Visited a plant-service company that overhauls presses and rolling lines in its customers' halls. It builds its own rigs, but wants to buy a battery-driven flat transfer cart, without rails or trailing cable, for dies, coils and assemblies. It would take 60 a year for its depots and hire fleet.

- Payload is 5 t. Such loads are compact: they stand within 500 mm of the deck's centre line and in the middle 1.5 m of its length, with the centre of gravity within 200 mm of the deck's middle. Lighter assemblies have bases up to 2.8 x 1.8 m.
- The deck is no higher than 500 mm. Over everything, the cart is at most 3.7 m long and 2.35 m wide.
- It runs at 15 m/min both ways, steered by someone walking beside it with a pendant or a radio handset.
- It works four hours at full load between charges, moving half the time.
- Floors are old concrete; one corner can stand 20 mm high or low. Coolant drips on the deck and must not reach the electrics.
- It stops for obstacles and on contact, and can be stopped by hand at either end.
- The crews' test sets cover 48 V drives up to 3.5 kW in total. Charging is on board, from 230 V, 16 A sockets, and EN 62485-3 applies.
- It travels by lorry. Empty, it must suit a 5 t crane; each of four tie-down points takes 10 kN.
- A dead cart gets towed. The drawbar is 50 mm thick, with a 32 mm pin.
- The company's fitters do repairs with hand tools and a workshop crane, so wearing parts should be catalogue items.

The price level is middling: sturdy and plain. We are a steel fabrication and machining shop. We can't mould rubber or polyurethane, and none of our machines takes a large weldment.

---

**What reaches the wheels**

1. **Load cases.** I allow 4.3 t for the empty cart, so 9.3 t or 91 kN laden. The casters' trail makes the wheelbase 2,360 to 2,640 mm. I take the cart's own weight at mid-length and the payload 200 mm off centre in the worst direction. A drive wheel then carries up to 31 kN: half of 91 x 1.39 / 2.64 = 48 kN, plus 49 x 0.2 / 1.5 = 6.5 kN. A caster carries up to (42 x 1.25 + 49 x 1.45) / 2.36 / 2 = 26 kN, or 30 kN with both casters turned to one side.

**Steering without a steered axle**

2. **Two driven wheels, two casters.** The drives stand 1,500 mm apart, and the cart steers by their difference in speed. A turntable axle would need its own actuator. At the casters' spacing its wheels would sweep about 0.75 m around the pivot, through the main cross beam, which is only 310 mm away.

3. **Two narrow wheels in each fork.** One wide tyre has to scrub to swivel. Two 75 mm wheels that turn freely, 84 mm apart, roll round the swivel. The trail is 140 mm. On a level floor each wheel takes up to 15 kN, half of a caster's 30, on a tyre rated at 1,800 kg.

4. **A levelling beam.** On four rigid corners, a 20 mm dip lifts a wheel or twists the frame. Sprung casters would need 26 kN springs under a low deck. Instead both casters hang on a beam that rocks 1.2° each way on a 59.6 mm pin. That allows 2 x 665 x tan 1.2° = 28 mm between them, and 2 x 525 x tan 1.2° = 22 mm with both turned inward, where 1° would give only 18 mm. The beam's ends, 800 mm out, then rise 17 of the 27 mm free below the deck plate. With the casters in line, one of the pin's two bronze bushes takes 26 x (1 + 140 / 133) = 53 kN, or 11 MPa. The bushes are catalogue items of 60 mm bore; a 60 mm pin would lack the play that bosses bored before welding need. Two M20 set bolts end the rocking.

**Pull and grip**

5. **Drive line.** Each wheel has a 1,750 W, 1,500 rpm motor and a 94:1 reducer. At 85 % efficiency this gives 11.1 x 94 x 0.85 = 890 N m, or 11.9 kN of pull from both wheels. Rolling at 2 % drag needs 1.8 kN. The hard case is swinging both casters under load: I estimate 12 kN m about the upright. The reducers' 1,500 N m peak gives 1,500 / 0.15 x 1.5 = 15 kN m. The couplings are rated at 2,000 N m.

6. **Wheel and shaft.** A 300 x 150 mm tyre rated at 4,000 kg (39 kN) covers the 31 kN. The shaft runs between two 22211 spherical roller bearings, which tolerate misaligned housings. Counted as 53 mm thick under the keyway, it bends at 31 x 222 / 4 = 1.72 kN m, or 118 MPa. Sliding sideways adds 19 x 150 / 2 = 1.43 kN m, for 215 MPa in all. With 51 MPa of shear from the peak torque that makes 233 MPa, and C45 yields at 305 MPa or more. But the 118 MPa reverse at every turn under a pressed, keyed hub; this fatigue has to be worked out before release. The outer bearing is held and the inner one floats. A 16 N m spring brake on each motor holds 16 x 94 = 1,500 N m at the wheel.

**A low deck over a tall battery**

7. **Girders either side of the battery.** Twenty-four cells, 335 mm high over their poles, stand 55 mm above the floor and end 52 mm below the deck plate. Two box girders flank them, and the drive wheels run up between the girders' webs. The webs' shallow tails, 152 mm high, see about 31 MPa: 31 kN x 190 mm on two 25 mm plates, or 55 MPa if the wheel slides sideways. Sliding also bends the outer web across its thickness: 19 x 267 = 5.1 kN m over the 300 mm of its bearing pad, or 162 MPa. That settles the 25 mm, since 20 mm would see 254 MPa, above S235's yield. Levelling beam and forks use the same thickness.

8. **A closed beam at the pivot.** With the casters trailing outward, they push up 525 mm ahead of the main cross beam and twist it by 47 x 0.525 = 25 kN m, half to each side. A 150 x 350 x 16 box takes this at about 9 MPa in shear.

9. **Service from above.** A side door for the battery would cut through a 325 mm deep girder web. So the middle 1,660 mm of the deck lifts off, over cells, charger, fuses and motor controllers. Five 80 x 35 bars carry it across the bay. With 5 t in a line across mid-span, shared evenly, each bar alone sees 9.8 x 912 / 4 = 2.24 kN m, or 137 MPa. With the load 200 mm aside, a stiff base lifts off the far bar and puts 23.6 kN on the nearest: 5.4 kN m on 28.7 cm³ with its strip of plate, or 188 MPa. S235 this thick yields at 225 MPa.

10. **Drips and gas.** Sponge strips fill the two cross seams. Leaks run into gutters that end beside the girders. Charger and controllers are IP65, and the power tray has drain holes. The battery bay breathes through slots high in the girders; a fan draws the air out, and the charger runs only while the fan turns.

**Crane, lorry and tractor**

11. **Lifting eyes that draw out.** Slings on fixed eyes would foul the deck's edge, so each 25 x 80 bar slides out 130 mm. If two of the four carry everything, each takes 21 kN. At the web that is 21 x 200 = 4.2 kN m, or 158 MPa. For lifting I want twice that in hand, hence S355.

12. **Tie-down and towing.** Four lashing pins stand on the sides. The tow lugs are 62 mm apart face to face, with 36 mm eyes. A pull handle on each side releases that side's brake.

**Stopping and control**

13. **Contact.** Four solid rubber buffers have contact strips in their noses. Laden at 0.25 m/s the cart holds 290 J. I estimate 40 kN at the end of one buffer's stroke. Two gussets carry it to the deck's rim at 40 x 194 / 63 cm³ = 123 MPa.

14. **Stop chain.** Emergency stops at both ends, buffers, panel stop and handset stops feed a two-channel safety relay. It drops the main contactor and the brakes. An obstacle sensor at each end reaches 3 m and acts through the PLC.

15. **Control drawer and cables.** The controls slide out 280 mm at one end. Their cables hang in a loop above a steel trough. Long runs lie in conduits along the girders. The battery leads, motors and controllers have plugs, so a fitter changes a motor or controller without making up power joints.

**Making, at 60 a year**

- Frame, levelling beam and forks: plasma- or laser-cut plate and sawn stock sections, welded. This needs jigs but no dies.
- Bores and bolt circles in the levelling beam and forks: machined before welding and held on mandrels or jigs, because we can't machine the weldment. The fits therefore have play, 0.4 mm on the pivot pin.
- Threads in the frame's pads: drilled through templates after welding.
- Wheel cores and bearing housings: sand cast. 360 cores and 240 housings a year repay patterns.
- Shafts, covers and spacers: turned; so is the pivot pin, from hardened 60 mm shaft.
- Trays and control box: laser cut and bent.
- Bought: press-on polyurethane tyres, bearings, pivot bushes, slewing rings, reducers, motors, brakes, couplings, cells, buffers and electrics.

**Assembly**

1. Weld the girders, join them with the cross beams, add pads, rim and deck ends; paint.
2. Fit charger, controllers, fan, lifting eyes, drawer and wired power tray.
3. Bolt up the wheel sets from below, then slide each gear motor 25 mm into its coupling.
4. Bolt up the levelling beam with its casters; set the two stop bolts with a gauge.
5. Bolt in the empty battery tray from below, lower the cells from above, clamp and connect them.
6. Fit skirts and buffers, then lay on the cover.

Cells are changed from above. Wheel sets and gear motors come out downward.

**Check against the brief**

- 5 t payload: structure (but for the drive shafts' fatigue) and tyres met by calculation on a level floor, for bases that span all five deck bars; narrower ones are to be tested. So are the caster tyres on uneven floor, where the tilted beam loads one wheel of a pair more than the other. Steering under it is to be tested. With the load 200 mm aside, I estimate 14.5 kN on the light drive wheel. At a friction of 0.6 it grips with 8.7 kN, against 12 / 1.5 = 8 kN needed. Further aside, it spins. Under a narrow base, two deck bars and the plate welded to them take 49 x 0.912 / 4 = 11.2 kN m on 57.4 cm³, or 195 MPa: below yield, but with little in hand.
- Load area: met; the cover is 1,660 mm long, the deck 3,200 x 2,000 mm.
- Height and envelope: met; 450 mm, and 3,356 x 2,102 mm over lugs, buffers and lashing pins.
- Speed: met; π x 0.3 x 1,500 / 94 = 15 m/min.
- Pendant and radio: met; each cart comes with a pendant and with a handset paired to its receiver. Both have six buttons that act only while held, and a two-channel stop. The pendant needs 6 + 1 + 4 = 11 of the socket's twelve poles.
- Four hours: met by calculation. Rated current is 86 A, so 43 A on average, and the 200 W control supply adds at most 5 A; 80 % of 250 Ah lasts 4.2 h. A battery worn to 80 % would give 3.3 h at that current, but rolling takes only 86 x 1.8 / 11.9 = 13 A: 160 / (13 / 2 + 5) = 14 h, less what steering uses.
- Uneven floor: met; 28 mm with the casters trailing alike, 22 mm with both turned inward.
- Drips: to be tested.
- Stop by hand at both ends: met.
- Obstacle stop: missed beside the narrow beam of each end's one sensor, to be tested within it; the sensors are outside the safety chain. A wide-angle scanner must replace each and cover the 2 m front; its place, with a free view past the bumper, has to be worked out.
- Stop on contact: missed between the buffers, 1,456 mm apart, and against a flat wall at the towing end, where the lugs stand 26 mm beyond them. At the buffers it is to be tested. If the motors' rotors add their energy, I estimate 58 kN and a slight set in the rim. Even 40 kN crushes a leg: each end needs a full-width soft contact bumper that stands beyond lugs and stop heads by more than the cart runs on after contact, a distance still to be measured, and yields that far. It must leave drawer, drawbar, stop heads and scanners clear, within the 344 mm of length still free.
- 48 V, 3.5 kW: met; 2 x 1,750 W.
- Charging: inlet and charger met; 25 A at 58 V is 1.45 kW, and the socket gives 230 x 16 = 3.7 kW. EN 62485-3 asks for 3.3 m³/h; the fan is rated at 150, with the flow in place to be tested.
- 5 t crane: met; 4.3 t.
- 10 kN tie-downs: to be tested.
- Towing: drawbar fit met; 62 mm gap, 36 mm eyes. The pull is to be tested.
- Repair by fitters: missed in part; tyres need a press and gear motors a jack. So each depot gets a kit with its first cart: spare wheel sets and caster wheels to exchange, stands, and a jack with a cradle. The pivot's bushes are catalogue items.
- Price: not costed.

**Still to be drawn in**

- Before release: bumpers and scanners.

The model below shows the cart without them.

design.py (build123d, millimetres) builds the pieces and their assembly, and ends with product, the parts list, where each made piece names the folder of its shop programs. Its other words: bodies: what moves as one, the first standing still; joins: how the copies of a body hold; joints: a tree, each at 0 in the pose drawn; stops: copies that meet at the end of a range; couples: gears, screws, belts and cables; rolls: how it runs on the floor; cables: drawn only; order: each copy with the way it comes from, and how far; show: about six seconds of the product at work; along: threaded on before the wire is fixed; carries: the load of its use; yearly: how many are made in a year; spec: the ratings, loads, sizes and flows of such a product; drives: what moves each axis; tools: tool points with their payload. Part 1 of 5:

FILE: design.py
"""Battery-driven trackless transfer cart, 5 t.

A welded steel platform on two driven wheels and two twin-wheel casters. x runs across the cart, y along it with
the towing end at -y, z up. It steers by the difference in speed of its drive wheels; the casters hang on a
levelling beam, which rocks freely by 1.2 degrees each way and so follows an uneven floor. The middle of the deck
lifts off, over the battery, the charger, the fuses and the motor controllers. The rated load stands on this cover,
within 500 of the centre line. As on any cart that stands on three points, the drive wheels alone take a load's
offset: to be steered, the full 5 t has its centre of gravity within 200 of the deck's middle.
"""
import math

from build123d import *


X, Y, Z = Vector(1, 0, 0), Vector(0, 1, 0), Vector(0, 0, 1)
SIDES = (-1, 1)
LOW = (Align.CENTER, Align.CENTER, Align.MIN)
CLEAR = {3: 3.2, 4: 4.5, 5: 5.5, 6: 6.6, 8: 9, 10: 11, 12: 13.5, 16: 17.5}  # clearance holes
PITCH = {3: 0.5, 4: 0.7, 5: 0.8, 6: 1, 8: 1.25, 10: 1.5, 12: 1.75, 16: 2, 20: 2.5}
LEAD_IN = 1  # chamfer on shaft ends and bore mouths
SLIP = 0.05  # play of sleeves and spigots
# Interference of wheel hubs, of tyres, of bushes, of couplings and cups, and of bearings.
PRESS, TYRE_PRESS, BUSH_PRESS, LIGHT_PRESS, BEARING_PRESS = 0.07, 0.3, 0.09, 0.04, 0.02

# ---------------------------------------------------------------- deck, band and skirts
DECK_W, DECK_L, DECK_H, DECK_T = 2000, 3200, 450, 8
UNDER = DECK_H - DECK_T
COVER_Y, COVER_GAP = 830, 4  # the deck lifts off between its two cross seams
SEAM_SEAL_T = 6  # a sponge strip fills each seam, squeezed by a third
DECK_PLATE_L = DECK_L / 2 - COVER_Y - COVER_GAP
VENTS, VENT_D, VENT_T, VENT_SLOT, VENT_SLOTS = [(-800, -55), (800, -420)], 68, 4, 5, (34, 50, 54, 50, 34)
BAND, BAND_WALL, BAND_R, BAND_INSET = 80, 8, 10, 10
LEDGE_W, LEDGE_T = BAND + BAND_INSET, 8
BAND_X, BAND_Y, BAND_Z = DECK_W / 2 - LEDGE_W, DECK_L / 2 - LEDGE_W, UNDER - BAND  # inner faces, underside
SKIRT_T, SKIRT_LOW, SKIRT_TOP = 3, 82, BAND_Z - LEDGE_T
SKIRT_X, SKIRT_Y, SKIRT_H = DECK_W / 2 - SKIRT_T, DECK_L / 2 - SKIRT_T, SKIRT_TOP - SKIRT_LOW  # inner faces
POST_W, POST_T, CORNER_LEG, CORNER_SCREW = 40, 10, 60, 15  # posts and rails behind the skirts
SCREW_ROWS = (105, 330)
OPENING_W = 406  # for the control drawer at the far end
TOW_POSTS = (-490, 0, 490)
CONTROL_POSTS = (OPENING_W / 2 + POST_W / 2, 590)
SIDE_POSTS = (POST_W / 2, 450, 1050)  # the side skirts meet amidships
LIFT_YS, LIFT_W, LIFT_H, LIFT_R = (-747, 632), 230, 116, 12  # openings for the lifting eyes in the sides
WINDOW_W, WINDOW_H, DEVICE_Z = 60, 52, 276
SENSOR_XS, LAMP_XS, LAMP_Z, LAMP_D = (-242, -340), (236, 333), 260, 60  # towing end, control end
INLET_Y, INLET_W = 282, 80  # charging inlet in the left side
TAG_W, TAG_H, TAG_T = 52, 20, 1
BUFFER_W, BUFFER_OUT, BUFFER_T, BUFFER_FOOT, BUFFER_NOSE, BUFFER_X, BUFFER_Z = 240, 65, 30, 24, 18, 848, 160
BUFFER_RAIL, BUFFER_BOLTS, BUFFER_LEAD, BUFFER_LEAD_HOLE, BUFFER_SEAT_L = (230, 24, 14), 136, 10, 12, 164
BUFFER_NEWTONS = 40000  # laden at 0.25 m/s the cart has 290 J: one buffer takes them in 22 mm, with this force at the end
LUG_T, LUG_X, LUG_R, LUG_OUT, LUG_EYE = 12, 37, 46, 45, 36
PIN_Y, PIN_Z, PIN_HEAD, PIN_NECK, PIN_OUT, PIN_SPIGOT, PIN_HOLE = 1350, 329, 36, 28, 54, 24, 42  # lashing pins for 10 kN each
PIN_BLOCK = (60, 2 * (SKIRT_TOP - PIN_Z), 70)  # wide, high, deep
GUSSET_PITCH, GUSSET_TOE = 80, 30  # two gussets behind each buffer
PANEL_THREAD, PANEL_HOLE, PANEL_NUT = 22, 22.5, (29, 5)  # IEC 60947-5-1 mounting hole

# ---------------------------------------------------------------- frame
TRACK, AXLE_Y, WHEEL_D, WHEEL_W, CLEARANCE = 1500, 1250, 300, 150, 50
WHEEL_X, AXLE_Z = TRACK / 2, WHEEL_D / 2
PLATE, PAD_T = 25, 30
MAIN_W, MAIN_H, MAIN_WALL, MAIN_R, MAIN_Y = 150, 350, 16, 24, -865
MAIN_CAP_T, MAIN_CAP_LAND = 6, 6
MAIN_FRONT, MAIN_BACK = MAIN_Y - MAIN_W / 2, MAIN_Y + MAIN_W / 2
GIRDER_GAP, GIRDER_LOW, GIRDER_LIP, GIRDER_END, GIRDER_RISE = 200, UNDER - MAIN_H + PLATE, 10, 960, 100
GIRDER_IN, GIRDER_OUT = WHEEL_X - GIRDER_GAP / 2 - PLATE, WHEEL_X + GIRDER_GAP / 2 + PLATE
DIAPHRAGM_YS, DIAPHRAGM_HOLE, SNIPE, DRAIN_D, VENT_HOLE = (-690, -150, 575, 930), 80, 15, 32, 60
# The lifting eyes draw out through the openings in the sides, so that a sling leaning 20 degrees inward clears the deck's edge.
EYE_LOW, EYE_H, EYE_DROP, EYE_RELIEF, EYE_TAIL, EYE_TIP, EYE_X, EYE_D, EYE_TRAVEL = 266, 80, 15, 6, 470, 985, 945, 36, 130
# A bar lies just over the floor of its slots, and runs between their far flanks and an outrigger.
EYE_SLOT, EYE_SLOT_RELIEF, EYE_LIFT, EYE_PLAY = (31, EYE_H + 3), 10, 0.2, 1
EYE_Z, EYE_STOP_TAP = EYE_LOW + (EYE_H - EYE_DROP) / 2, 22
# Under a sling the bar tilts until both webs bear, and rises 3.2 at its plunger; its upright slots leave the pin 8, and the ledge is 8 above it.
INDEX_X, INDEX_Z, INDEX_D, INDEX_SLOT, INDEX_THREAD, INDEX_THROW = 905, EYE_LOW + EYE_H / 2, 12, (28, 14), 20, 10
OUTRIGGER_YS = (LIFT_YS[0] + PLATE + EYE_PLAY, DIAPHRAGM_YS[1], LIFT_YS[1] - PLATE - EYE_PLAY)
# The battery bay breathes through slots at the top of both girders: out by the fan while it charges, and by the deck's vents at rest.
# EN 62485-3 asks 3.3 m3/h for these cells.
AIR_SLOT, AIR_SLOT_YS, AIR_SLOT_TOP = (200, 35), (-300, 0, 300), 410
FAN_W, FAN_T, FAN_SCREWS, FAN_HOLE, FAN_TAP, FAN_Y, FAN_Z = 120, 38, 105, 115, 12, 450, 285
CROSS_W, CROSS_H, CROSS_WALL, CROSS_R = 120, 150, 16, 24
CROSS_LOW = UNDER - CROSS_H
BATTERY_BEAM_Y, DRIVE_BEAM_YS, RIB_Y, STRINGER_X = 520, (820, 990), 1300, 230
BAY_Y, DRIVE_FRONT = BATTERY_BEAM_Y - CROSS_W / 2, DRIVE_BEAM_YS[0] - CROSS_W / 2
# What passes a seam's seal runs down the beam under it, into a gutter that lets it fall beside the girders.
GUTTER_L, GUTTER_LEG, GUTTER_T, GUTTER_Z = 1220, 20, 4, 409
DECK_BAR_W, DECK_BAR_T, DECK_BAR_L, DECK_BARS = 80, 35, 2 * (BAY_Y - COVER_GAP), 5  # under the cover, between the rows of poles
LEDGER_T, LEDGER_H, LEDGER_TOOTH, LEDGER_PLAY = 20, 50, 10, 2
CONDUIT_D, CONDUIT_WALL, CONDUIT_HOLE = 32, 2, 32.5
SLEEVE_DROP = (CONDUIT_HOLE - CONDUIT_D) / 2  # a sleeve lies on the bottom of its hole
CONDUIT_YS, CONDUIT_Z, SHORT_CONDUIT, SLEEVE_OUT = (-620, 480), 255, 620, 12
NOSE_CONDUIT = (STRINGER_X + BAND / 2 + CONDUIT_D / 2, MAIN_BACK + 30, 390)  # x, mouth, z
MAINS_Y, MAINS_Z, MAINS_CONDUIT_Y = -650, 200, -480
DEVICE_W, DEVICE_T, DEVICE_LOW, DEVICE_BACK, DEVICE_SCREWS = 84, 5, 32, 55, 58
EARTH_Y, EARTH_LUG_L = 55, 17  # the frame's earth screw, on the back of the inlet's plate, which is left bare there
DOWEL_D, DOWEL_L, DOWEL_DEPTH, DOWEL_SLIP, DOWEL_PRESS = 10, 30, 18, 10.5, 9.98  # the dowels guide a block to its bolts

# ---------------------------------------------------------------- wheels and drives
TYRE_BORE, TYRE_BAND_D, TREAD_EDGE = 250, 262, 5  # press-on tyres: polyurethane cast on a steel band
CORE_D, RIM_T, WHEEL_WEB, HUB_D, HUB_L, CORE_DRAFT, CORE_FILLET = TYRE_BORE + TYRE_PRESS, 20, 30, 116, 140, 3, 10
TYRE_PILOT_D, TYRE_PILOT_L = TYRE_BORE - 0.2, 16  # a tyre slips on to this land before it is pressed home
SEAT_D, JOURNAL_D, COLLAR_D, STUB_D = 60, 55, 70, 50
BEARING_D, BEARING_W = 100, 25  # spherical roller bearing 22211
SEAL_D, SEAL_W = 90, 10  # lip seal 70 x 90 x 10
HOUSING_W, HOUSING_GAP, HOUSING_R, HOUSING_H, HOUSING_RIB, HOUSING_THROAT = 60, 80, 72, 110, 18, 86
FOOT_L, FOOT_T, FOOT_BOLTS, FOOT_DOWELS, FOOT_SPOT, HOUSING_DRAFT, HOUSING_FILLET = 270, 30, 210, 100, 36, 1.5, 10
NIPPLE_SEAT, NIPPLE_SPOT, NIPPLE_TAP, GREASE_WAY = HOUSING_R - 2, 18, 10, 5
PAD_L, PAD_Z = 300, AXLE_Z + HOUSING_H
COVER_D, COVER_T, COVER_PCD, COVER_TAP, END_RECESS, FLOAT = 138, 10, 122, 20, 2, 1
END_SPIGOT, OPEN_SPIGOT = (HOUSING_W - HOUSING_RIB - BEARING_W - play for play in (0.2, 2 * FLOAT))
SLEEVE_L = HOUSING_GAP + HOUSING_RIB - HUB_L / 2
OUTER_BEARING_X = WHEEL_X + HOUSING_GAP + HOUSING_RIB  # the faces toward the wheel
INNER_BEARING_X = WHEEL_X - HOUSING_GAP - HOUSING_RIB - FLOAT
COUPLING_D, COUPLING_L, COUPLING_NOSE, COUPLING_GAP, COUPLING_ENTRY, SHAFT_GAP = 118, 84, 80, 2, 25, 2
COUPLING_TEETH, COUPLING_ROOT, COUPLING_TIP, COUPLING_BAND, BACKLASH = 30, 84, 96, (4, 22), 0.2
COUPLING_X = INNER_BEARING_X - BEARING_W - COUPLING_L  # the hub bears on the inner bearing, and the cover's seal runs on it
SHAFT_X = COUPLING_X + SHAFT_GAP
SHAFT_NUT, AXLE_NUT, FINE_PITCH = (50, 70, 14), (45, 65, 13), 1.5  # self-locking shaft nuts GUK: thread, across, high
RELIEF_W, RELIEF_DEPTH, THREAD_L = 3, 1.25, 15
WHEEL_KEY, COUPLING_KEY = (18, 11, 110, 7), (14, 9, 80, 5.5)  # DIN 6885 A: wide, high, long, depth in the shaft
KEY_PLAY = 0.3
WHEEL_KEY_AT, COUPLING_KEY_AT = WHEEL_X - SHAFT_X, COUPLING_L / 2
REDUCER_X, REDUCER_W, REDUCER_R, REDUCER_NECK, REDUCER_GEAR, REDUCER_FOOT, REDUCER_BOLTS = 352, 190, 100, 185, 170, (200, 290), (165, 250)
SEAT_Z, SHIM_T = BAND_Z - PAD_T, 2
FOOT_Z = SEAT_Z - SHIM_T
SEAT_X, SEAT_YS = 240, (DRIVE_BEAM_YS[1] + CROSS_W / 2, AXLE_Y + REDUCER_FOOT[1] / 2 + 10)
FLANGE_D, FLANGE_PCD, FLANGE_SPIGOT, FLANGE_T, MOTOR_SHAFT = 200, 165, 130, 12, 24  # IEC B5, FF165
MOTOR_D, MOTOR_L, MOTOR_Y, MOTOR_KEY = 144, 300, AXLE_Y - REDUCER_NECK, (8, 7, 36, 4)
BRAKE_D, BRAKE_L, BRAKE_PCD, BRAKE_SHAFT, BRAKE_LEAD, BRAKE_KEY = 130, 55, 112, 20, 40, (6, 6, 20, 3.5)
# Each brake's hand release is worked by a wire from a handle behind the rear opening in its side.
LEVER_AT, LEVER_T, LEVER_W, LEVER_R, LEVER_GROOVE, RELEASE_TRAVEL, RELEASE_HOLE, RELEASE_SCREWS = 45, 8, 16, 130, 124, 25, 32, 52
RELEASE_Y, RELEASE_Z = MOTOR_Y - MOTOR_L - LEVER_AT, AXLE_Z + LEVER_R
MOTOR_WATTS, MOTOR_RPM, RATIO, EFFICIENCY, REDUCER_PEAK = 1750, 1500, 94, 0.85, 1500

# ---------------------------------------------------------------- levelling beam and casters
PIVOT_Z, PIVOT_D, PIVOT_TAP = 180, 59.6, 24  # the pin has its play in bushes of 60 bore
PIVOT_PLAY, SADDLE_PLAY, CHEEK_PLAY, SEAT_PLAY = 0.4, 0.2, 0.3, 0.5  # these bores are finished before their pieces are welded or bolted up
BEAM_GAP, BEAM_END, BEAM_TOP, BEAM_WAIST, BEAM_RIB_X, BEAM_RIB_Z = 260, 800, 415, 297, 350, (250, 400)
BEAM_BELLY = ((140, 62), (375, 150), (398, 220), (448, 275), (528, 312), (540, 340))  # as deep as the swinging casters allow
BEAM_CAP_L, BEAM_SLOPE = 600, (312, 345)
ROCK_STOP_X, ROCK_STOP_D, ROCK_STOP_L, ROCK_GAP = 250, 20, 60, 5.5
BOSS_D, BOSS_L, BOSS_COLLAR, BOSS_LIP, BOSS_NIPPLE = 110, 80, 130, 10, -52
BUSH_D, BUSH_L, BUSH_FLANGE, BUSH_LIP, END_PLAY = 75, 80, 83, 7.5, 1
BOSS_FACE = BEAM_GAP / 2 + PLATE + BOSS_LIP
SADDLE_T, SADDLE_R, SADDLE_H, SADDLE_FACE = 48, 65, SEAT_Z - PIVOT_Z, BOSS_FACE + BUSH_LIP + END_PLAY
PIVOT_L, KEEPER_D, KEEPER_T = 2 * (SADDLE_FACE + SADDLE_T), 80, 8
PIVOT_PAD_W, PIVOT_PAD_L, PAD_GUSSET = 560, 550, 80
# Each caster rolls round its swivel on two crowned wheels that turn freely: swinging both under full load takes 12 kN m of the drives' 15.
CASTER_X, TRAIL, CASTER_W, CASTER_HUB, CASTER_CROWN, TWIN_X = 665, 140, 75, 76, 3, 42
CHEEK_GAP, CHEEK_R, CHEEK_TOP, CROWN_Z, CROWN, CROWN_R, CROWN_HOLE = 170, 55, (-90, 115), 308, 250, 30, 60
RING_D, RING_RACE, RING_BORE, RING_H, RING_STEP, RING_PCDS, RING_BOLTS, REGISTER = 250, 186, 120, 32, 4, (150, 222), 8, 2
RING_Z, RING_GRIP = CROWN_Z + PLATE - REGISTER, RING_H - 13
RING_TOP = RING_Z + RING_H + RING_STEP
RING_SEAT_L, RING_SEAT_HOLE = 2 * (BEAM_END - CASTER_X), 180
CASTER_AXLE_D, AXLE_HEAD, TAPER_D, TAPER_W, TAPER_AT, CASTER_THROAT = 50, (70, 10), 80, 20, 8, 70  # bearing 32010
SPACER_D, CASTER_SEAL_W = 60, 8
AXLE_SHIM = (50, 62, 1)  # DIN 988, chosen in thickness to fill the welded fork
SPACER_L = TWIN_X - TAPER_AT - TAPER_W
CASTER_Y = -AXLE_Y + TRAIL
# The beam rocks freely until a bolt in its cap meets the pivot pad. Once the beam is in, each bolt is set to its gap with a gauge and
# locked, which takes up the scatter of the weldments.
ROCK_STOP_TIP = SEAT_Z - ROCK_GAP
ROCK_EDGE = (ROCK_STOP_X + (ROCK_STOP_D - LEAD_IN) / 2, ROCK_STOP_TIP - PIVOT_Z)
ROCK = round(math.degrees(math.asin(SADDLE_H / math.hypot(*ROCK_EDGE)) - math.atan2(*ROCK_EDGE[::-1])), 2)

# ---------------------------------------------------------------- battery and power
CELL_W, CELL_L, CELL_H, POLE_D, POLE_H, CELL_GAP, COLUMNS, ROWS = 140, 212, 315, 24, 20, 6, 6, 4
# Each cell stands in a pocket of soft foam, above the dividers' welds, and squeezes it by a quarter on all four sides.
TRAY_T, PACKING_T, PACKING_H, PACKING_LOW = 5, 8, 180, 10
LINK_PITCH, LINK_D, LINK_T = CELL_W + 2 * CELL_GAP + TRAY_T, 11, 4
POLE_CAP_D, POLE_CAP_H, POLE_SHROUD, POLE_BOLT_L = 34, 10, 18, 16  # the moulded head of a connector, above and below its pole's face
DECK_BAR_XS = [(k - (DECK_BARS - 1) / 2) * LINK_PITCH for k in range(DECK_BARS)]
EYEBOLT_SPAN = (2 * DECK_BAR_XS[-1], 600)  # plugged M12 holes for the eyebolts that lift the cover
POLE_Y = (CELL_L + CELL_GAP - LINK_PITCH) / 2
CELL_XS = [(k - (COLUMNS - 1) / 2) * LINK_PITCH for k in range(COLUMNS)]
CELL_YS = [(k - (ROWS - 1) / 2) * (CELL_L + CELL_GAP) for k in range(ROWS)]
TRAY_R, TRAY_W, TRAY_LIP, TRAY_BOLT_XS, DIVIDER_H = 6, 955, 548, (-260, 0, 260), 200
TRAY_IN_X, TRAY_IN_Y = CELL_XS[-1] + CELL_W / 2 + CELL_GAP, CELL_YS[-1] + CELL_L / 2 + CELL_GAP
TRAY_FLOOR, TRAY_END_LIP = CLEARANCE + TRAY_T, 55
CELL_TOP = TRAY_FLOOR + CELL_H
POLE_Z, END_POLE_Y, CELL_LUG_L = CELL_TOP + POLE_H, CELL_YS[-1] + POLE_Y, 70
BAR_W, BAR_T, BAR_Y, BAR_BOLT_X = 40, 12, CELL_L + CELL_GAP, TRAY_IN_X + 36
BAR_L = 2 * (TRAY_IN_X + TRAY_END_LIP)
# Each bar is drawn down on the tray's ends and on three posts, and squeezes its pad by a third on to the cells.
BAR_PAD_T, BAR_Z, BAR_POST_D, BAR_POST_TAP, BAR_POST_XS = 6, CELL_TOP + 4, 18, 28, DECK_BAR_XS[::2]
TRAY_END_H, BAR_POST_H = BAR_Z - TRAY_FLOOR, BAR_Z - TRAY_FLOOR - DIVIDER_H
BATTERY_LEAD_Z = POLE_Z + LINK_T
POWER_T, POWER_R, POWER_IN, POWER_LIP, POWER_BOLT_X, POWER_BOLT_Y, POWER_YS, POWER_Z = 6, 6, 204, 248, 232, 24, (590, 1030), 108
POWER_FLOOR, EAR_T = POWER_Z + POWER_T, 6
POWER_LID_YS, POWER_LID_T, POWER_LID_SCREWS = (586, 770), 2, (610, 720)  # over the fuse, the contactor and the terminals, and under the beam's edge
POWER_DRAIN_D, POWER_DRAINS = 10, [(s * x, y) for s in SIDES for x, y in ((80, 660), (170, 800), (170, 1000))]
GUARD_T, GUARD_END, GUARD_FRONT, GUARD_REAR = 4, 1160, 222, 120  # the trough round the drawer's cables
MOTOR_LEAD_YS, MOTOR_LEAD_Z, STRIP_Y, STRIP_LEAD_ZS = (951, 983), 240, 615, (186, 218, 250)
# Each motor controller hangs on the front wall of the first drive beam, under the cover, and all its leads end in plugs on its face.
CONTROLLER, CONTROLLER_EARS, CONTROLLER_SCREWS, CONTROLLER_X, CONTROLLER_Z = (136, 108, 66), 170, (154, 52), 500, 352
PLUG_PITCH, PLUG_UP, PLUG_D, PLUG_L, PLUG_DROP, PLUG_PIN = 26, 25, 22, 24, 45, (10, 16)
PLUG_Y, SUPPLY_YS, SIGNAL_Z = DRIVE_FRONT - CONTROLLER[2] - PLUG_L / 2, (780, 812), 218
# Glands in the tray's walls, as (side, y, z), and in the bridge that grips the leads to the drawer and the control end.
WALL_GLANDS = [(s, y, z) for s, strip_zs in zip(SIDES, (STRIP_LEAD_ZS[::2], STRIP_LEAD_ZS))
               for y, z in [*[(y, MOTOR_LEAD_Z) for y in SUPPLY_YS], (PLUG_Y, SIGNAL_Z), *[(STRIP_Y, z) for z in strip_zs]]]
BRIDGE_Y, BRIDGE_H, BRIDGE_T, UPPER_LANE, TOP_LANE, OUTER_LANE = 900, 36, 4, 262, 278, 180
# Units on the power tray: their places, and their screws about those places.
POWER_UNITS = {
    "Contactor": ([(0, 715)], [(-46, 0), (46, 0)]),
    "Fuse holder": ([(160, 690)], [(0, -66), (0, 66)]),
    "Converter": ([(-160, 690)], [(0, -66), (0, 66)]),
    "Negative bar": ([(0, 800)], [(-22, 26), (22, 26)]),
    "Terminal block": ([(0, STRIP_Y)], [(-112, 0), (112, 0)]),
}
(FUSE_X, FUSE_Y), FUSE_POLES, POWER_LEAD = POWER_UNITS["Fuse holder"][0][0], 80, 10
FUSE_IN, FUSE_OUT = (FUSE_Y + s * FUSE_POLES / 2 for s in SIDES)
POWER_SCREWS = [(x + u, y + v) for places, screws in POWER_UNITS.values() for x, y in places for u, v in screws]
TERMINALS, TERMINAL_PITCH, TERMINAL_H = 15, 13, 40
CHARGER, CHARGER_X, CHARGER_Z, CHARGER_SCREWS = (300, 200, 90), -200, 245, (240, 224)

# ---------------------------------------------------------------- control drawer at the far end
BOX_W, BOX_L, BOX_H, BOX_T, BOX_R, BOX_Z, BOX_FRONT = 380, 400, 161, 2, 2, 140, 1565
BOX_Y, CORNER_RELIEF, CORNER_GAP = BOX_FRONT - BOX_L / 2, 2, 1
LID_H, LID_PLAY, LID_TOP = 24, 0.5, BOX_Z + BOX_H + BOX_R + BOX_T
LID_W, LID_L = BOX_W + 2 * (BOX_T + LID_PLAY), BOX_L + 2 * (BOX_T + LID_PLAY)
LID_SCREW_YS, LID_SCREW_Z = (0, 150), LID_TOP - 15  # they draw the lid's left flange on to the box, and clear the skirt when it is out
PANEL = {"Isolator": [(135, 210)], "Battery gauge": [(68, 210)], "Stop button": [(4, 210)], "Aerial": [(4, 250)],
         "Mode selector": [(-58, 210)], "Pendant socket": [(-121, 210)], "Push button": [(-153, 210), (-153, 175)]}
PANEL_DEPTH, ISOLATOR_DEPTH, ISOLATOR_POLES = 45, 85, 36
LATCH_X, LATCH_Z, LATCH_L, LATCH_H, LATCH_AXIS, LATCH_D, LATCH_THROW, LATCH_SCREWS = 146, 163, 84, 32, 8, 8, 25, (64, 21)
SLIDE_L, SLIDE_H, SLIDE_Z, SLIDE_SCREWS, DRAWER_TRAVEL = 400, 35, 200, (-128, 0, 128), 280
SLIDE_T = (OPENING_W - BOX_W) / 2
DRAWER_CHEEK_T, DRAWER_CHEEK_BACK = 6, 1160
GLAND_XS, GLAND_Z, GLAND_THREAD, GLAND_HOLE, GLAND_BORE = (40, 0, -40), 250, 20, 20.5, 11
CLINCH_HOLE, STANDOFF_D, STANDOFF_L = 5.4, 4.2, 10
BOX_UNITS = {"PLC": ((-60, 1420), (150, 80, 60), 166), "Radio receiver": ((115, 1300), (80, 110, 36), 96),
             "Safety relay": ((115, 1415), (100, 90, 23), 116)}  # place, size, screws
BOARD, BOARD_AT, BOARD_SCREWS = (160, 130, 1.6), (-90, 1295), (150, 120)
BOARD_Z, HEADER_H = BOX_Z + STANDOFF_L, 9
BOARD_PLUGS = {"harness": (-20, -55), "gauge": (45, -55), "radio": (45, 15), "pendant": (-45, 32), "selector": (5, 32), "safety": (52, 32),
               "reset": (-63, 52), "plc": (-10, 52), "stop": (45, 52)}


# ================================================================ patterns and sketches
def at(x, y, z, z_dir=Z, x_dir=None):
    """A place whose z axis points along z_dir."""
    return Location(Plane((x, y, z), x_dir or (Y if abs(z_dir.X) else X), z_dir))


def facing(x, y, z, way):
    """A place whose z axis points along a level way, and whose y axis points up."""
    return at(x, y, z, way, Z.cross(way))


def grid(w, h):
    return [(s * w / 2, t * h / 2) for s in SIDES for t in SIDES]


def pair(w):
    return [(s * w / 2, 0) for s in SIDES]


def circle(d, count, start=0):
    turns = [math.radians(start + k * 360 / count) for k in range(count)]
    return [(d / 2 * math.cos(a), d / 2 * math.sin(a)) for a in turns]


def mirrored(half):
    """A closed outline from its right half."""
    return [*half, *[(-x, y) for x, y in reversed(half)]]


def drill(points, d, depth, plane=Plane.XY):
    """Holes in the piece being built, from a plane along its normal."""
    with Locations(plane), Locations(*points):
        Cylinder(d / 2, depth, align=LOW, mode=Mode.SUBTRACT)


def studs(points, d, height, plane=Plane.XY):
    with Locations(plane), Locations(*points):
        Cylinder(d / 2, height, align=LOW)


def block(w, l, h, x=0, y=0, z=0, mode=Mode.ADD):
    with Locations((x, y, z)):
        Box(w, l, h, align=LOW, mode=mode)


def outline(points, holes=(), corner=0):
    """A flat outline with round holes, given as (diameter, centres)."""
    with BuildSketch() as sketch:
        with BuildLine():
            Polyline(*points, close=True)
        make_face()
        if corner:
            fillet(sketch.vertices(), corner)
        for d, centres in holes:
            with Locations(*centres):
                Circle(d / 2, mode=Mode.SUBTRACT)
    return sketch.sketch


def span(x0, x1, y0, y1):
    return [(x0, y0), (x1, y0), (x1, y1), (x0, y1)]


def centred(w, h):
    return span(-w / 2, w / 2, -h / 2, h / 2)


def stepped(start, steps, lead_in=LEAD_IN, inside=False):
    """The (diameter, z) line of a shaft or bore from its (diameter, end) steps, with every proud edge chamfered."""
    way, line = -1 if inside else 1, []
    for k, (d, end) in enumerate(steps):
        begin = steps[k - 1][1] if k else start
        before = way * (d - steps[k - 1][0]) if k else math.inf
        after = way * (d - steps[k + 1][0]) if k + 1 < len(steps) else math.inf
        first, last = min(lead_in, before / 2), min(lead_in, after / 2)
        line += [(d - 2 * way * first, begin), (d, begin + first)] if before > 0 else [(d, begin)]
        line += [(d, end - last), (d - 2 * way * last, end)] if after > 0 else [(d, end)]
    return [p for k, p in enumerate(line) if not k or math.dist(p, line[k - 1]) > 1e-6]


def half_section(outside, inside=None):
    """The sketch that is revolved about z, between two (diameter, z) lines."""
    inside = inside or [(0, outside[0][1]), (0, outside[-1][1])]
    points = [(d / 2, z) for d, z in [*outside, *reversed(inside)]]
    return Plane.XZ * outline([p for k, p in enumerate(points) if math.dist(p, points[k - 1]) > 1e-6])


def hollow_section(w, h, wall, r):
    """A box section across x."""
    with BuildSketch(Plane.YZ) as sketch:
        RectangleRounded(w, h, r)
        RectangleRounded(w - 2 * wall, h - 2 * wall, r - wall, mode=Mode.SUBTRACT)
    return sketch.sketch


def bent_section(middle, t, r):
    """The section of a bent sheet from the corners of its middle line."""
    with BuildSketch() as sketch:
        with BuildLine():
            FilletPolyline(*middle, radius=r + t / 2)
        trace(line_width=t)
    return sketch.sketch


def hat(half_in, half_lip, low, top, t):
    """The middle line of a tray with two outward lips."""
    return mirrored([(half_in + t / 2, low + t / 2), (half_in + t / 2, top - t / 2), (half_lip, top - t / 2)][::-1])


def key_seat(d, key, z):
    """The floor of a keyseat on the +y side of a shaft."""
    with BuildSketch(Plane((0, d / 2 - key[3], z), Z, Y)) as sketch:
        SlotOverall(key[2], key[0])
    return sketch.sketch


def keyway_top(d, key):
    return d / 2 - key[3] + key[1] + KEY_PLAY


def keyway(d, key, z0, z1):
    """A keyway on the +y side of a hub's bore."""
    top = keyway_top(d, key)
    block(key[0], top, z1 - z0, y=top / 2, z=z0, mode=Mode.SUBTRACT)


# ================================================================ deck and band
def make_deck_plate():
    with BuildPart() as part:
        extrude(outline(centred(DECK_W, DECK_PLATE_L)), DECK_T, dir=Z)
    return part.part


def deck_cover(end, vents=()):
    """One half of the cover, from the seam amidships toward an end of the cart."""
    with BuildPart() as part:
        extrude(outline(span(-DECK_W / 2, DECK_W / 2, *sorted((0, end * COVER_Y)))), DECK_T, dir=Z)
        drill([(x, y) for x, y in grid(*EYEBOLT_SPAN) if y * end > 0], CLEAR[12], DECK_T)
        if vents:
            drill(vents, VENT_D, DECK_T)
    return part.part


def make_front_deck_cover():
    return deck_cover(-1, VENTS)


def make_rear_deck_cover():
    return deck_cover(1)


def make_deck_vent():
    """It lies flush in the cover, and is welded from below."""
    with BuildPart() as part:
        with BuildSketch():
            Circle(VENT_D / 2)
            for k, length in enumerate(VENT_SLOTS):
                with Locations((0, (2 * k + 1 - len(VENT_SLOTS)) * VENT_SLOT)):
                    SlotOverall(length, VENT_SLOT, mode=Mode.SUBTRACT)
        extrude(amount=VENT_T)
    return part.part


def make_seam_seal():
    """It is stuck to the edge of a deck plate, on y = 0. The cover is lowered past it on slip strips."""
    with BuildPart() as part:
        block(DECK_W, SEAM_SEAL_T, DECK_T, y=SEAM_SEAL_T / 2)
    return part.part


def band(length):
    with BuildPart() as part:
        extrude(hollow_section(BAND, BAND, BAND_WALL, BAND_R), length / 2 - BAND_INSET, both=True)
        for s in SIDES:  # mitres
            split(bisect_by=Plane((s * (length / 2 - BAND_INSET - BAND / 2), 0, 0), z_dir=(-s, -1, 0)))
    return part.part


def make_side_band():
    return band(DECK_L)


def make_end_band():
    return band(DECK_W)


def ledge(length):
    with BuildPart() as part:
        extrude(outline(mirrored([(length / 2, -LEDGE_W / 2), (length / 2 - LEDGE_W, LEDGE_W / 2)])), LEDGE_T / 2, both=True)
    return part.part


def make_side_ledge():
    return ledge(DECK_L)


def make_end_ledge():
    return ledge(DECK_W)


def make_tow_lug():
    """x points away from the band; the root sits between ledge and deck."""
    root = BAND_INSET + 1
    with BuildPart() as part:
        with BuildSketch():
            add(outline(span(0, root, -BAND / 2, BAND / 2)))
            add(outline(span(root, BAND_INSET + LUG_OUT, -LUG_R, LUG_R)))
            with Locations((BAND_INSET + LUG_OUT, 0)):
                Circle(LUG_R)
            add(outline(span(0, root, BAND / 2, LUG_R)), mode=Mode.SUBTRACT)
            with Locations((BAND_INSET + LUG_OUT, 0)):
                Circle(LUG_EYE / 2, mode=Mode.SUBTRACT)
        extrude(amount=LUG_T)
    return part.part


# ================================================================ girders and beams
def web_outline():
    """x runs along the cart, y up. The tail is cut back over the drive wheel's housing; the lifting eyes slide in the two slots."""
    tail, aside = PAD_Z + PAD_T, EYE_PLAY + (PLATE - EYE_SLOT[0]) / 2
    points = [(MAIN_BACK, GIRDER_LOW), (GIRDER_END, GIRDER_LOW), (GIRDER_END + GIRDER_RISE, tail), (BAND_Y, tail),
              (BAND_Y, UNDER), (MAIN_BACK, UNDER)]
    with BuildSketch() as sketch:
        add(outline(points, [(CONDUIT_HOLE, [(MAINS_Y, MAINS_Z)]), (RELEASE_HOLE, [(RELEASE_Y, RELEASE_Z)])]))
        with Locations(*[(y + e * aside, EYE_LOW - EYE_LIFT + EYE_SLOT[1] / 2) for e, y in zip(SIDES, LIFT_YS)]):
            Rectangle(*EYE_SLOT, mode=Mode.SUBTRACT)
            with GridLocations(*EYE_SLOT, 2, 2):  # round corners, clear of the bar's edges
                Circle(EYE_SLOT_RELIEF / 2, mode=Mode.SUBTRACT)
    return sketch.sketch


def make_girder_web():
    """The inner web, with the battery bay's air slots just under the girder's top."""
    with BuildPart() as part:
        with BuildSketch():
            add(web_outline())
            with Locations(*[(y, AIR_SLOT_TOP - AIR_SLOT[1] / 2) for y in AIR_SLOT_YS]):
                SlotOverall(*AIR_SLOT, mode=Mode.SUBTRACT)
        extrude(amount=PLATE)
    return part.part


FAN_HOLES = [(FAN_Y + u, FAN_Z + v) for u, v in grid(FAN_SCREWS, FAN_SCREWS)]
RELEASE_HOLES = [(RELEASE_Y + u, RELEASE_Z) for u, _ in pair(RELEASE_SCREWS)]


def make_outer_web():
    """The fan stands on the large hole of the left one; by that of the right one, fresh air comes in."""
    with BuildPart() as part:
        extrude(web_outline(), PLATE, dir=Z)
        drill([(FAN_Y, FAN_Z)], FAN_HOLE, PLATE)
        drill(FAN_HOLES, 4, FAN_TAP)
        drill(RELEASE_HOLES, 6, PLATE)
    return part.part


def make_girder_top():
    """It has the holes under both of the deck's vents, so that it serves on either side."""
    with BuildPart() as part:
        extrude(outline(span(MAIN_BACK, BAND_Y, -GIRDER_GAP / 2, GIRDER_GAP / 2)), PLATE, dir=Z)
        drill([(y, s * WHEEL_X - x) for s, (x, y) in zip(SIDES, VENTS)], VENT_HOLE, PLATE)
    return part.part


def make_girder_bottom():
    half = GIRDER_GAP / 2 + PLATE + GIRDER_LIP
    with BuildPart() as part:
        extrude(outline(span(MAIN_BACK, GIRDER_END, -half, half)), PLATE, dir=Z)
        drill([(y, 0) for _, y in VENTS], DRAIN_D, PLATE)
    return part.part


def make_diaphragm():
    """The corners are sniped to clear the girder's seams; the hole vents it."""
    with BuildPart() as part:
        with BuildSketch() as sketch:
            Rectangle(GIRDER_GAP, UNDER - PLATE - GIRDER_LOW)
            chamfer(sketch.vertices(), SNIPE)
            Circle(DIAPHRAGM_HOLE / 2, mode=Mode.SUBTRACT)
        extrude(amount=PLATE)
    return part.part


def make_outrigger():
    """It ties the band to the girder; beside a lifting eye it carries the index plunger."""
    notch = 6
    points = [(GIRDER_OUT, EYE_LOW), (EYE_TIP - SNIPE, EYE_LOW), (EYE_TIP, EYE_LOW + SNIPE), (EYE_TIP, SKIRT_TOP), (BAND_X + notch, SKIRT_TOP),
              (BAND_X, SKIRT_TOP - notch), (BAND_X - notch, SKIRT_TOP), (BAND_X, SKIRT_TOP + notch), (BAND_X, UNDER - BAND_R),
              (GIRDER_OUT, UNDER - BAND_R)]
    with BuildPart() as part:
        extrude(outline(points), PLATE, dir=Z)
        drill([(INDEX_X, INDEX_Z)], INDEX_THREAD, PLATE)
    return part.part


EYE_TOP = EYE_LOW + EYE_H
EYE_STOP_X = GIRDER_IN - EYE_TRAVEL - 8  # drawn out, the head of the M10 screw in its tail meets the inner web
INDEX_HOLES = [(INDEX_X - out, INDEX_Z) for out in (0, EYE_TRAVEL)]


def eye_outline():
    low = EYE_LOW - EYE_DROP
    points = [(EYE_TAIL, EYE_LOW), (GIRDER_OUT, EYE_LOW), (GIRDER_OUT, low), (EYE_TIP, low), (EYE_TIP, EYE_TOP), (EYE_TAIL, EYE_TOP)]
    with BuildSketch() as sketch:
        add(outline(points, [(EYE_D, [(EYE_X, EYE_Z)])]))
        fillet(sketch.vertices().group_by(Axis.X)[-1], EYE_H / 2)
        with Locations((GIRDER_OUT, EYE_LOW)):
            Circle(EYE_RELIEF / 2, mode=Mode.SUBTRACT)
    return sketch.sketch


def make_lifting_eye():
    """A bar through both webs of a girder, with an eye for a shackle. Pushed in, its shoulder meets the outer web."""
    with BuildPart() as part:
        with BuildSketch():
            add(eye_outline())
            with Locations(*INDEX_HOLES):
                SlotOverall(*INDEX_SLOT, rotation=90, mode=Mode.SUBTRACT)
        extrude(amount=PLATE)
        drill([(0, 0)], 10, EYE_STOP_TAP, Plane((EYE_STOP_X, EYE_TOP, PLATE / 2), X, -Y))
    return part.part


CHARGER_HOLES = [(CHARGER_X + u, CHARGER_Z + v) for u, v in grid(*CHARGER_SCREWS)]
CONTROLLER_HOLES = [(s * CONTROLLER_X + u, CONTROLLER_Z + v) for s in SIDES for u, v in grid(*CONTROLLER_SCREWS)]
MAIN_Z, CROSS_Z = UNDER - MAIN_H / 2, UNDER - CROSS_H / 2


def make_main_beam():
    with BuildPart() as part:
        extrude(hollow_section(MAIN_W, MAIN_H, MAIN_WALL, MAIN_R), BAND_X, both=True)
        back = Plane.XZ.offset(-MAIN_W / 2)
        drill([(NOSE_CONDUIT[0], NOSE_CONDUIT[2] - MAIN_Z)], CONDUIT_HOLE, MAIN_W, back)
        drill([(x, z - MAIN_Z) for x, z in CHARGER_HOLES], 6, MAIN_WALL, back)
    return part.part


def make_main_beam_cap():
    """It closes the beam's end below the ledge; y is the height over the floor."""
    half = MAIN_W / 2 - MAIN_CAP_LAND
    with BuildPart() as part:
        extrude(outline(span(-half, half, UNDER - MAIN_H + MAIN_CAP_LAND, SKIRT_TOP), corner=MAIN_R - MAIN_CAP_LAND), MAIN_CAP_T, dir=Z)
    return part.part


def make_battery_beam():
    with BuildPart() as part:
        extrude(hollow_section(CROSS_W, CROSS_H, CROSS_WALL, CROSS_R), GIRDER_IN, both=True)
        drill([(x, 0) for x in TRAY_BOLT_XS], 12, CROSS_WALL, Plane.XY.offset(-CROSS_H / 2))
        drill([(s * CELL_XS[-1], BATTERY_LEAD_Z - CROSS_Z) for s in SIDES], CONDUIT_HOLE, CROSS_W, Plane.XZ.offset(-CROSS_W / 2))
    return part.part


def make_drive_beam():
    """Both are tapped alike; the motor controllers hang on the first."""
    with BuildPart() as part:
        extrude(hollow_section(CROSS_W, CROSS_H, CROSS_WALL, CROSS_R), GIRDER_IN, both=True)
        drill([(s * POWER_BOLT_X, POWER_BOLT_Y) for s in SIDES], 10, CROSS_WALL, Plane.XY.offset(-CROSS_H / 2))
        drill([(x, z - CROSS_Z) for x, z in CONTROLLER_HOLES], 6, CROSS_WALL, Plane.XZ.offset(CROSS_W / 2 - CROSS_WALL))
    return part.part


def angle(leg, t):
    return outline([(0, 0), (leg, 0), (leg, t), (t, t), (t, leg), (0, leg)])


def make_gutter():
    """The tip of its level leg is welded to the beam's wall, all along."""
    with BuildPart() as part:
        extrude(Plane.YZ * angle(GUTTER_LEG, GUTTER_T), GUTTER_L / 2, both=True)
    return part.part


def make_rib():
    with BuildPart() as part:
        extrude(hollow_section(BAND, BAND, BAND_WALL, BAND_R), GIRDER_IN, both=True)
    return part.part


def make_stringer():
    with BuildPart() as part:
        extrude(hollow_section(BAND, BAND, BAND_WALL, BAND_R), (BAND_Y + MAIN_FRONT) / 2, both=True)
    return part.part


def make_deck_bar():
    """All are tapped alike; the eyebolts go into the outer two."""
    with BuildPart() as part:
        block(DECK_BAR_L, DECK_BAR_W, DECK_BAR_T)
        drill(pair(EYEBOLT_SPAN[1]), 12, DECK_BAR_T)
    return part.part


def make_cover_ledger():
    """The ends of the deck bars lie between its teeth, on y = 0."""
    half, tooth = DECK_BAR_XS[-1] + DECK_BAR_W / 2, LINK_PITCH - DECK_BAR_W - 2 * LEDGER_PLAY
    with BuildPart() as part:
        with BuildSketch():
            add(outline(span(-half, half, -LEDGER_H, 0)))
            with GridLocations(LINK_PITCH, 0, DECK_BARS - 1, 1):
                Rectangle(tooth, 2 * LEDGER_TOOTH)
        extrude(amount=LEDGER_T)
    return part.part


def make_bearing_pad():
    with BuildPart() as part:
        block(PAD_L, HOUSING_W, PAD_T)
        drill(pair(FOOT_BOLTS), 16, PAD_T)
        drill(pair(FOOT_DOWELS), DOWEL_SLIP, PAD_T)
    return part.part


SEAT_HOLES = [(REDUCER_X + u, AXLE_Y + v) for u, v in grid(*REDUCER_BOLTS)]


def make_reducer_seat():
    with BuildPart() as part:
        extrude(outline(span(SEAT_X, GIRDER_IN, *SEAT_YS)), PAD_T, dir=Z)
        drill(SEAT_HOLES, 16, PAD_T)
    return part.part


def make_reducer_shim():
    """It is chosen in thickness to bring the reducer's output in line with the wheel's shaft."""
    with BuildPart() as part:
        extrude(outline(centred(*REDUCER_FOOT), corner=12), SHIM_T, dir=Z)
        drill(grid(*REDUCER_BOLTS), CLEAR[16], SHIM_T)
    return part.part


SADDLE_SPAN = 2 * SADDLE_FACE + SADDLE_T


def make_pivot_pad():
    """The origin lies over the pivot."""
    back = AXLE_Y + MAIN_FRONT
    with BuildPart() as part:
        extrude(outline(span(-PIVOT_PAD_W / 2, PIVOT_PAD_W / 2, back - PIVOT_PAD_L, back)), PAD_T, dir=Z)
        drill(grid(FOOT_BOLTS, SADDLE_SPAN), 16, PAD_T)
        drill(grid(FOOT_DOWELS, SADDLE_SPAN), DOWEL_SLIP, PAD_T)
    return part.part


def make_pad_gusset():
    """It stiffens the main beam's wall under the pivot pad. x points away from the wall, y up."""
    out, low = PAD_GUSSET, UNDER - MAIN_H + MAIN_R
    points = [(0, low), (GUSSET_TOE, low), (out, SEAT_Z - out), (out, SEAT_Z), (SNIPE, SEAT_Z), (0, SEAT_Z - SNIPE)]
    with BuildPart() as part:
        extrude(outline(points), PLATE / 2, both=True)
    return part.part


def conduit(length):
    with BuildPart() as part:
        Cylinder(CONDUIT_D / 2, length, align=LOW)
        drill([(0, 0)], CONDUIT_D - 2 * CONDUIT_WALL, length)
    return part.part


LONG_CONDUIT, GIRDER_SLEEVE, BEAM_SLEEVE = CONDUIT_YS[1] - CONDUIT_YS[0], GIRDER_OUT - GIRDER_IN + 2 * SLEEVE_OUT, CROSS_W + 2 * SLEEVE_OUT
CONDUITS = {"Long conduit": LONG_CONDUIT, "Short conduit": SHORT_CONDUIT, "Girder sleeve": GIRDER_SLEEVE, "Beam sleeve": BEAM_SLEEVE}


def make_long_conduit():
    return conduit(LONG_CONDUIT)


def make_short_conduit():
    return conduit(SHORT_CONDUIT)


def make_girder_sleeve():
    return conduit(GIRDER_SLEEVE)


def make_beam_sleeve():
    return conduit(BEAM_SLEEVE)


# ================================================================ posts, skirts and fittings
def make_skirt_post():
    """y is the height over the floor; the outer face lies on z = 0."""
    with BuildPart() as part:
        extrude(outline(span(-POST_W / 2, POST_W / 2, SKIRT_LOW, SKIRT_TOP)), POST_T, dir=-Z)
        drill([(0, z) for z in SCREW_ROWS], 6, POST_T, Plane.XY.offset(-POST_T))
    return part.part


BUFFER_HOLES = [(CLEAR[8], pair(BUFFER_BOLTS)), (BUFFER_LEAD_HOLE, [(0, 0)])]


def make_buffer_seat():
    """It lies across two gussets, behind the skirt; the outer face lies on z = 0."""
    with BuildPart() as part:
        extrude(outline(centred(BUFFER_SEAT_L, POST_W), BUFFER_HOLES), POST_T, dir=-Z)
    return part.part


def make_pin_block():
    """It is welded under the band; the outer face lies on z = 0."""
    w, h, depth = PIN_BLOCK
    with BuildPart() as part:
        block(w, h, depth, z=-depth)
        drill([(0, 0)], PIN_SPIGOT, depth, Plane.XY.offset(-depth))
    return part.part


def make_buffer_gusset():
    """It carries a push on the buffer up into the band. x points outward from the skirt's inner face, y up."""
    low, notch, back = BUFFER_Z - GUSSET_TOE, BUFFER_Z + POST_W / 2, BAND_Y - SKIRT_Y
    points = [(-POST_T, low), (-POST_T, notch + SNIPE), (0, notch + SNIPE + POST_T), (0, SKIRT_TOP), (back, SKIRT_TOP),
              (back, SKIRT_TOP - GUSSET_TOE), (-POST_T - GUSSET_TOE, low)]
    with BuildPart() as part:
        extrude(outline(points), PLATE / 2, both=True)
    return part.part

def make_corner_post():
    """Both legs are drilled alike, so that it serves at every corner."""
    with BuildPart() as part:
        extrude(Plane.XY.offset(SKIRT_LOW) * angle(CORNER_LEG, POST_T), SKIRT_H, dir=Z)
        for leg in (Plane.YZ, Plane.XZ.offset(-POST_T)):
            drill([(CORNER_SCREW, z) for z in SCREW_ROWS], 6, POST_T, leg)
    return part.part


END_RAIL, SIDE_RAIL = 2 * (SKIRT_X - POST_T), 2 * (SKIRT_Y - 2 * POST_T)


def make_end_rail():
    with BuildPart() as part:
        Box(END_RAIL, POST_T, POST_W)
    return part.part


def make_side_rail():
    with BuildPart() as part:
        Box(SIDE_RAIL, POST_T, POST_W)
    return part.part


PIN_LINE = stepped(-PIN_BLOCK[2] - 8, [(PIN_SPIGOT - 0.3, 0), (PIN_NECK, PIN_OUT - 10), (PIN_HEAD, PIN_OUT)])


def make_lashing_pin():
    with BuildPart() as part:
        revolve(half_section(PIN_LINE), Axis.Z)
    return part.part


END_SCREW_X, SIDE_SCREW_Y = SKIRT_X - CORNER_SCREW, SKIRT_Y - CORNER_SCREW
TOW_SCREWS = [(x, z) for x in (-END_SCREW_X, *TOW_POSTS, END_SCREW_X) for z in SCREW_ROWS]
CONTROL_SCREWS = [(x, z) for x in (*CONTROL_POSTS, END_SCREW_X) for z in SCREW_ROWS]
SIDE_SCREWS = [(y, z) for y in (*SIDE_POSTS, SIDE_SCREW_Y) for z in SCREW_ROWS]


def end_skirt(x0, screws, buffer_xs, lamp_x=None, window_x=None):
    with BuildPart() as part:
        extrude(outline(span(x0, DECK_W / 2, SKIRT_LOW, SKIRT_TOP)), SKIRT_T, dir=Z)
        drill(screws, CLEAR[6], SKIRT_T)
        for d, centres in BUFFER_HOLES:
            drill([(x + u, BUFFER_Z) for x in buffer_xs for u, _ in centres], d, SKIRT_T)
        if lamp_x:
            drill([(lamp_x, LAMP_Z)], PANEL_HOLE, SKIRT_T)
        if window_x:
            block(WINDOW_W, WINDOW_H, SKIRT_T, window_x, DEVICE_Z, mode=Mode.SUBTRACT)
    return part.part


def make_tow_skirt():
    return end_skirt(-DECK_W / 2, TOW_SCREWS, [s * BUFFER_X for s in SIDES], LAMP_XS[0], SENSOR_XS[0])


def make_lamp_skirt():
    return end_skirt(OPENING_W / 2, CONTROL_SCREWS, [BUFFER_X], lamp_x=LAMP_XS[1])


def make_sensor_skirt():
    return end_skirt(OPENING_W / 2, CONTROL_SCREWS, [BUFFER_X], window_x=-SENSOR_XS[1])


def side_skirt(opening, inlet=False):
    """x runs from amidships to the cart's end."""
    with BuildPart() as part:
        with BuildSketch():
            add(outline(span(0, SKIRT_Y, SKIRT_LOW, SKIRT_TOP)))
            with Locations((opening, SKIRT_TOP)):
                RectangleRounded(LIFT_W, 2 * LIFT_H, LIFT_R, mode=Mode.SUBTRACT)
        extrude(amount=SKIRT_T)
        drill(SIDE_SCREWS, CLEAR[6], SKIRT_T)
        drill([(PIN_Y, PIN_Z)], PIN_HOLE, SKIRT_T)
        if inlet:
            block(INLET_W, WINDOW_H, SKIRT_T, INLET_Y, DEVICE_Z, mode=Mode.SUBTRACT)
    return part.part


def make_front_side_skirt():
    return side_skirt(-LIFT_YS[0])


def make_rear_side_skirt():
    return side_skirt(LIFT_YS[1])


def make_inlet_skirt():
    return side_skirt(LIFT_YS[1], inlet=True)


def buffer_core(mode=Mode.ADD):
    """The dovetailed steel bar that a buffer's rubber is moulded round."""
    length, w, h = BUFFER_RAIL
    extrude(Plane.YZ * outline(mirrored([(w / 2 - 2, 0), (w / 2, h)])), length / 2, both=True, mode=mode)


def make_buffer():
    """Solid rubber that tapers to a round nose, with the contact strip moulded into it. It bears on the skirt at z = 0."""
    r, half = BUFFER_NOSE / 2, BUFFER_T / 2
    drop = BUFFER_FOOT - (BUFFER_OUT - r)
    turn = math.atan2(drop, half) + math.acos(r / math.hypot(half, drop))  # where the flank runs on to the nose
    flank = (r * math.cos(turn), BUFFER_OUT - r + r * math.sin(turn))
    with BuildPart() as part:
        with BuildSketch(Plane.YZ):
            add(outline(mirrored([(half, 0), (half, BUFFER_FOOT), flank])))
            with Locations((0, BUFFER_OUT - r)):
                Circle(r)
        extrude(amount=BUFFER_W / 2, both=True)
        buffer_core(Mode.SUBTRACT)
    return part.part


def make_buffer_rail():
    """The buffer's steel back, with the grommet of the contact strip's lead."""
    with BuildPart() as part:
        buffer_core()
        studs([(0, 0)], BUFFER_LEAD, SKIRT_T + POST_T, Plane.XY.offset(-SKIRT_T - POST_T))
        drill(pair(BUFFER_BOLTS), 8, BUFFER_RAIL[2])
    return part.part


def make_tag():
    with BuildPart() as part:
        extrude(outline(centred(TAG_W, TAG_H), corner=2), TAG_T, dir=Z)
    return part.part


def make_device_plate():
    """It hangs from the ledge and carries a sensor or the charging inlet."""
    with BuildPart() as part:
        extrude(outline(span(-DEVICE_W / 2, DEVICE_W / 2, -DEVICE_LOW, SKIRT_TOP - DEVICE_Z)), DEVICE_T, dir=Z)
        drill([(0, 0)], PANEL_HOLE, DEVICE_T)
        drill(pair(DEVICE_SCREWS), 4, DEVICE_T)
        drill([(0, EARTH_Y)], 5, DEVICE_T)
    return part.part


# ================================================================ wheels
def core_section(width, hub_l, stock=0):
    """Rim, web and hub of a cast wheel core, drafted from its middle; stock is added on the faces that are turned."""
    slope, web = math.tan(math.radians(CORE_DRAFT)), WHEEL_WEB / 2
    rim, hub = width / 2 + stock, hub_l / 2 + stock
    half = [(0, hub), (HUB_D / 2 - stock * slope, hub), (HUB_D / 2 + (hub_l / 2 - web) * slope, web),
            (CORE_D / 2 - RIM_T - (width / 2 - web) * slope, web), (CORE_D / 2 - RIM_T + stock * slope, rim), (CORE_D / 2 + stock, rim)]
    crest = [(CORE_D / 2 + stock + rim * slope / 2, 0)] if stock else []
    with BuildSketch(Plane.XZ) as sketch:
        add(outline([*half, *crest, *[(r, -z) for r, z in reversed(half)]]))
        fillet([v for v in sketch.vertices() if abs(abs(v.Y) - web) < 1e-6], CORE_FILLET)
        if not stock:
            add(outline(span(TYRE_PILOT_D / 2, CORE_D, rim - TYRE_PILOT_L, rim)), mode=Mode.SUBTRACT)
    return sketch.sketch


DRIVE_BORE = stepped(-HUB_L / 2, [(SEAT_D, HUB_L / 2)], inside=True)
CUP_SEAT = TAPER_D - LIGHT_PRESS
CASTER_BORE = stepped(-CASTER_HUB / 2, [(CUP_SEAT, -TAPER_AT), (CASTER_THROAT, TAPER_AT), (CUP_SEAT, CASTER_HUB / 2)], inside=True)


def make_drive_core():
    with BuildPart() as part:
        revolve(core_section(WHEEL_W, HUB_L), Axis.Z)
        revolve(half_section(DRIVE_BORE), Axis.Z, mode=Mode.SUBTRACT)
        keyway(SEAT_D, WHEEL_KEY, -HUB_L / 2, HUB_L / 2)
    return part.part


def make_caster_core():
    with BuildPart() as part:
        revolve(core_section(CASTER_HUB, CASTER_HUB), Axis.Z)
        revolve(half_section(CASTER_BORE), Axis.Z, mode=Mode.SUBTRACT)
    return part.part


def tyre_band(width):
    """It is drawn stretched over the core, with only a part of its interference left"""
    bore = stepped(-width / 2, [(CORE_D - BUSH_PRESS, width / 2)], inside=True)
    with BuildPart() as part:
        revolve(half_section([(TYRE_BAND_D, s * width / 2) for s in SIDES], bore), Axis.Z)
    return part.part


def make_tread():
    with BuildPart() as part:
        revolve(half_section(stepped(-WHEEL_W / 2, [(WHEEL_D, WHEEL_W / 2)], TREAD_EDGE), [(TYRE_BAND_D, s * WHEEL_W / 2) for s in SIDES]), Axis.Z)
    return part.part


def make_caster_tread():
    """It is crowned, so that it turns easily on its patch."""
    half, band_r, edge_r = CASTER_W / 2, TYRE_BAND_D / 2, WHEEL_D / 2 - CASTER_CROWN
    with BuildPart() as part:
        with BuildSketch(Plane.XZ) as sketch:
            with BuildLine():
                Polyline((edge_r, -half), (band_r, -half), (band_r, half), (edge_r, half))
                ThreePointArc((edge_r, half), (WHEEL_D / 2, 0), (edge_r, -half))
            make_face()
            fillet(sketch.vertices().group_by(Axis.X)[-1], TREAD_EDGE)
        revolve(axis=Axis.Z)
    return part.part


# ================================================================ drive axles
SHAFT_SHOULDER = OUTER_BEARING_X + BEARING_W - SHAFT_GAP - SHAFT_X
SHAFT_L = SHAFT_SHOULDER + RELIEF_W + THREAD_L
SHAFT_STEPS = [(STUB_D + LIGHT_PRESS, COUPLING_L), (JOURNAL_D + BEARING_PRESS, INNER_BEARING_X - SHAFT_X), (COLLAR_D, WHEEL_X - HUB_L / 2 - SHAFT_X),
               (SEAT_D + PRESS, WHEEL_X + HUB_L / 2 - SHAFT_GAP - SHAFT_X), (JOURNAL_D + BEARING_PRESS, SHAFT_SHOULDER), (SHAFT_NUT[0], SHAFT_L)]
SHAFT_LINE = stepped(0, SHAFT_STEPS)
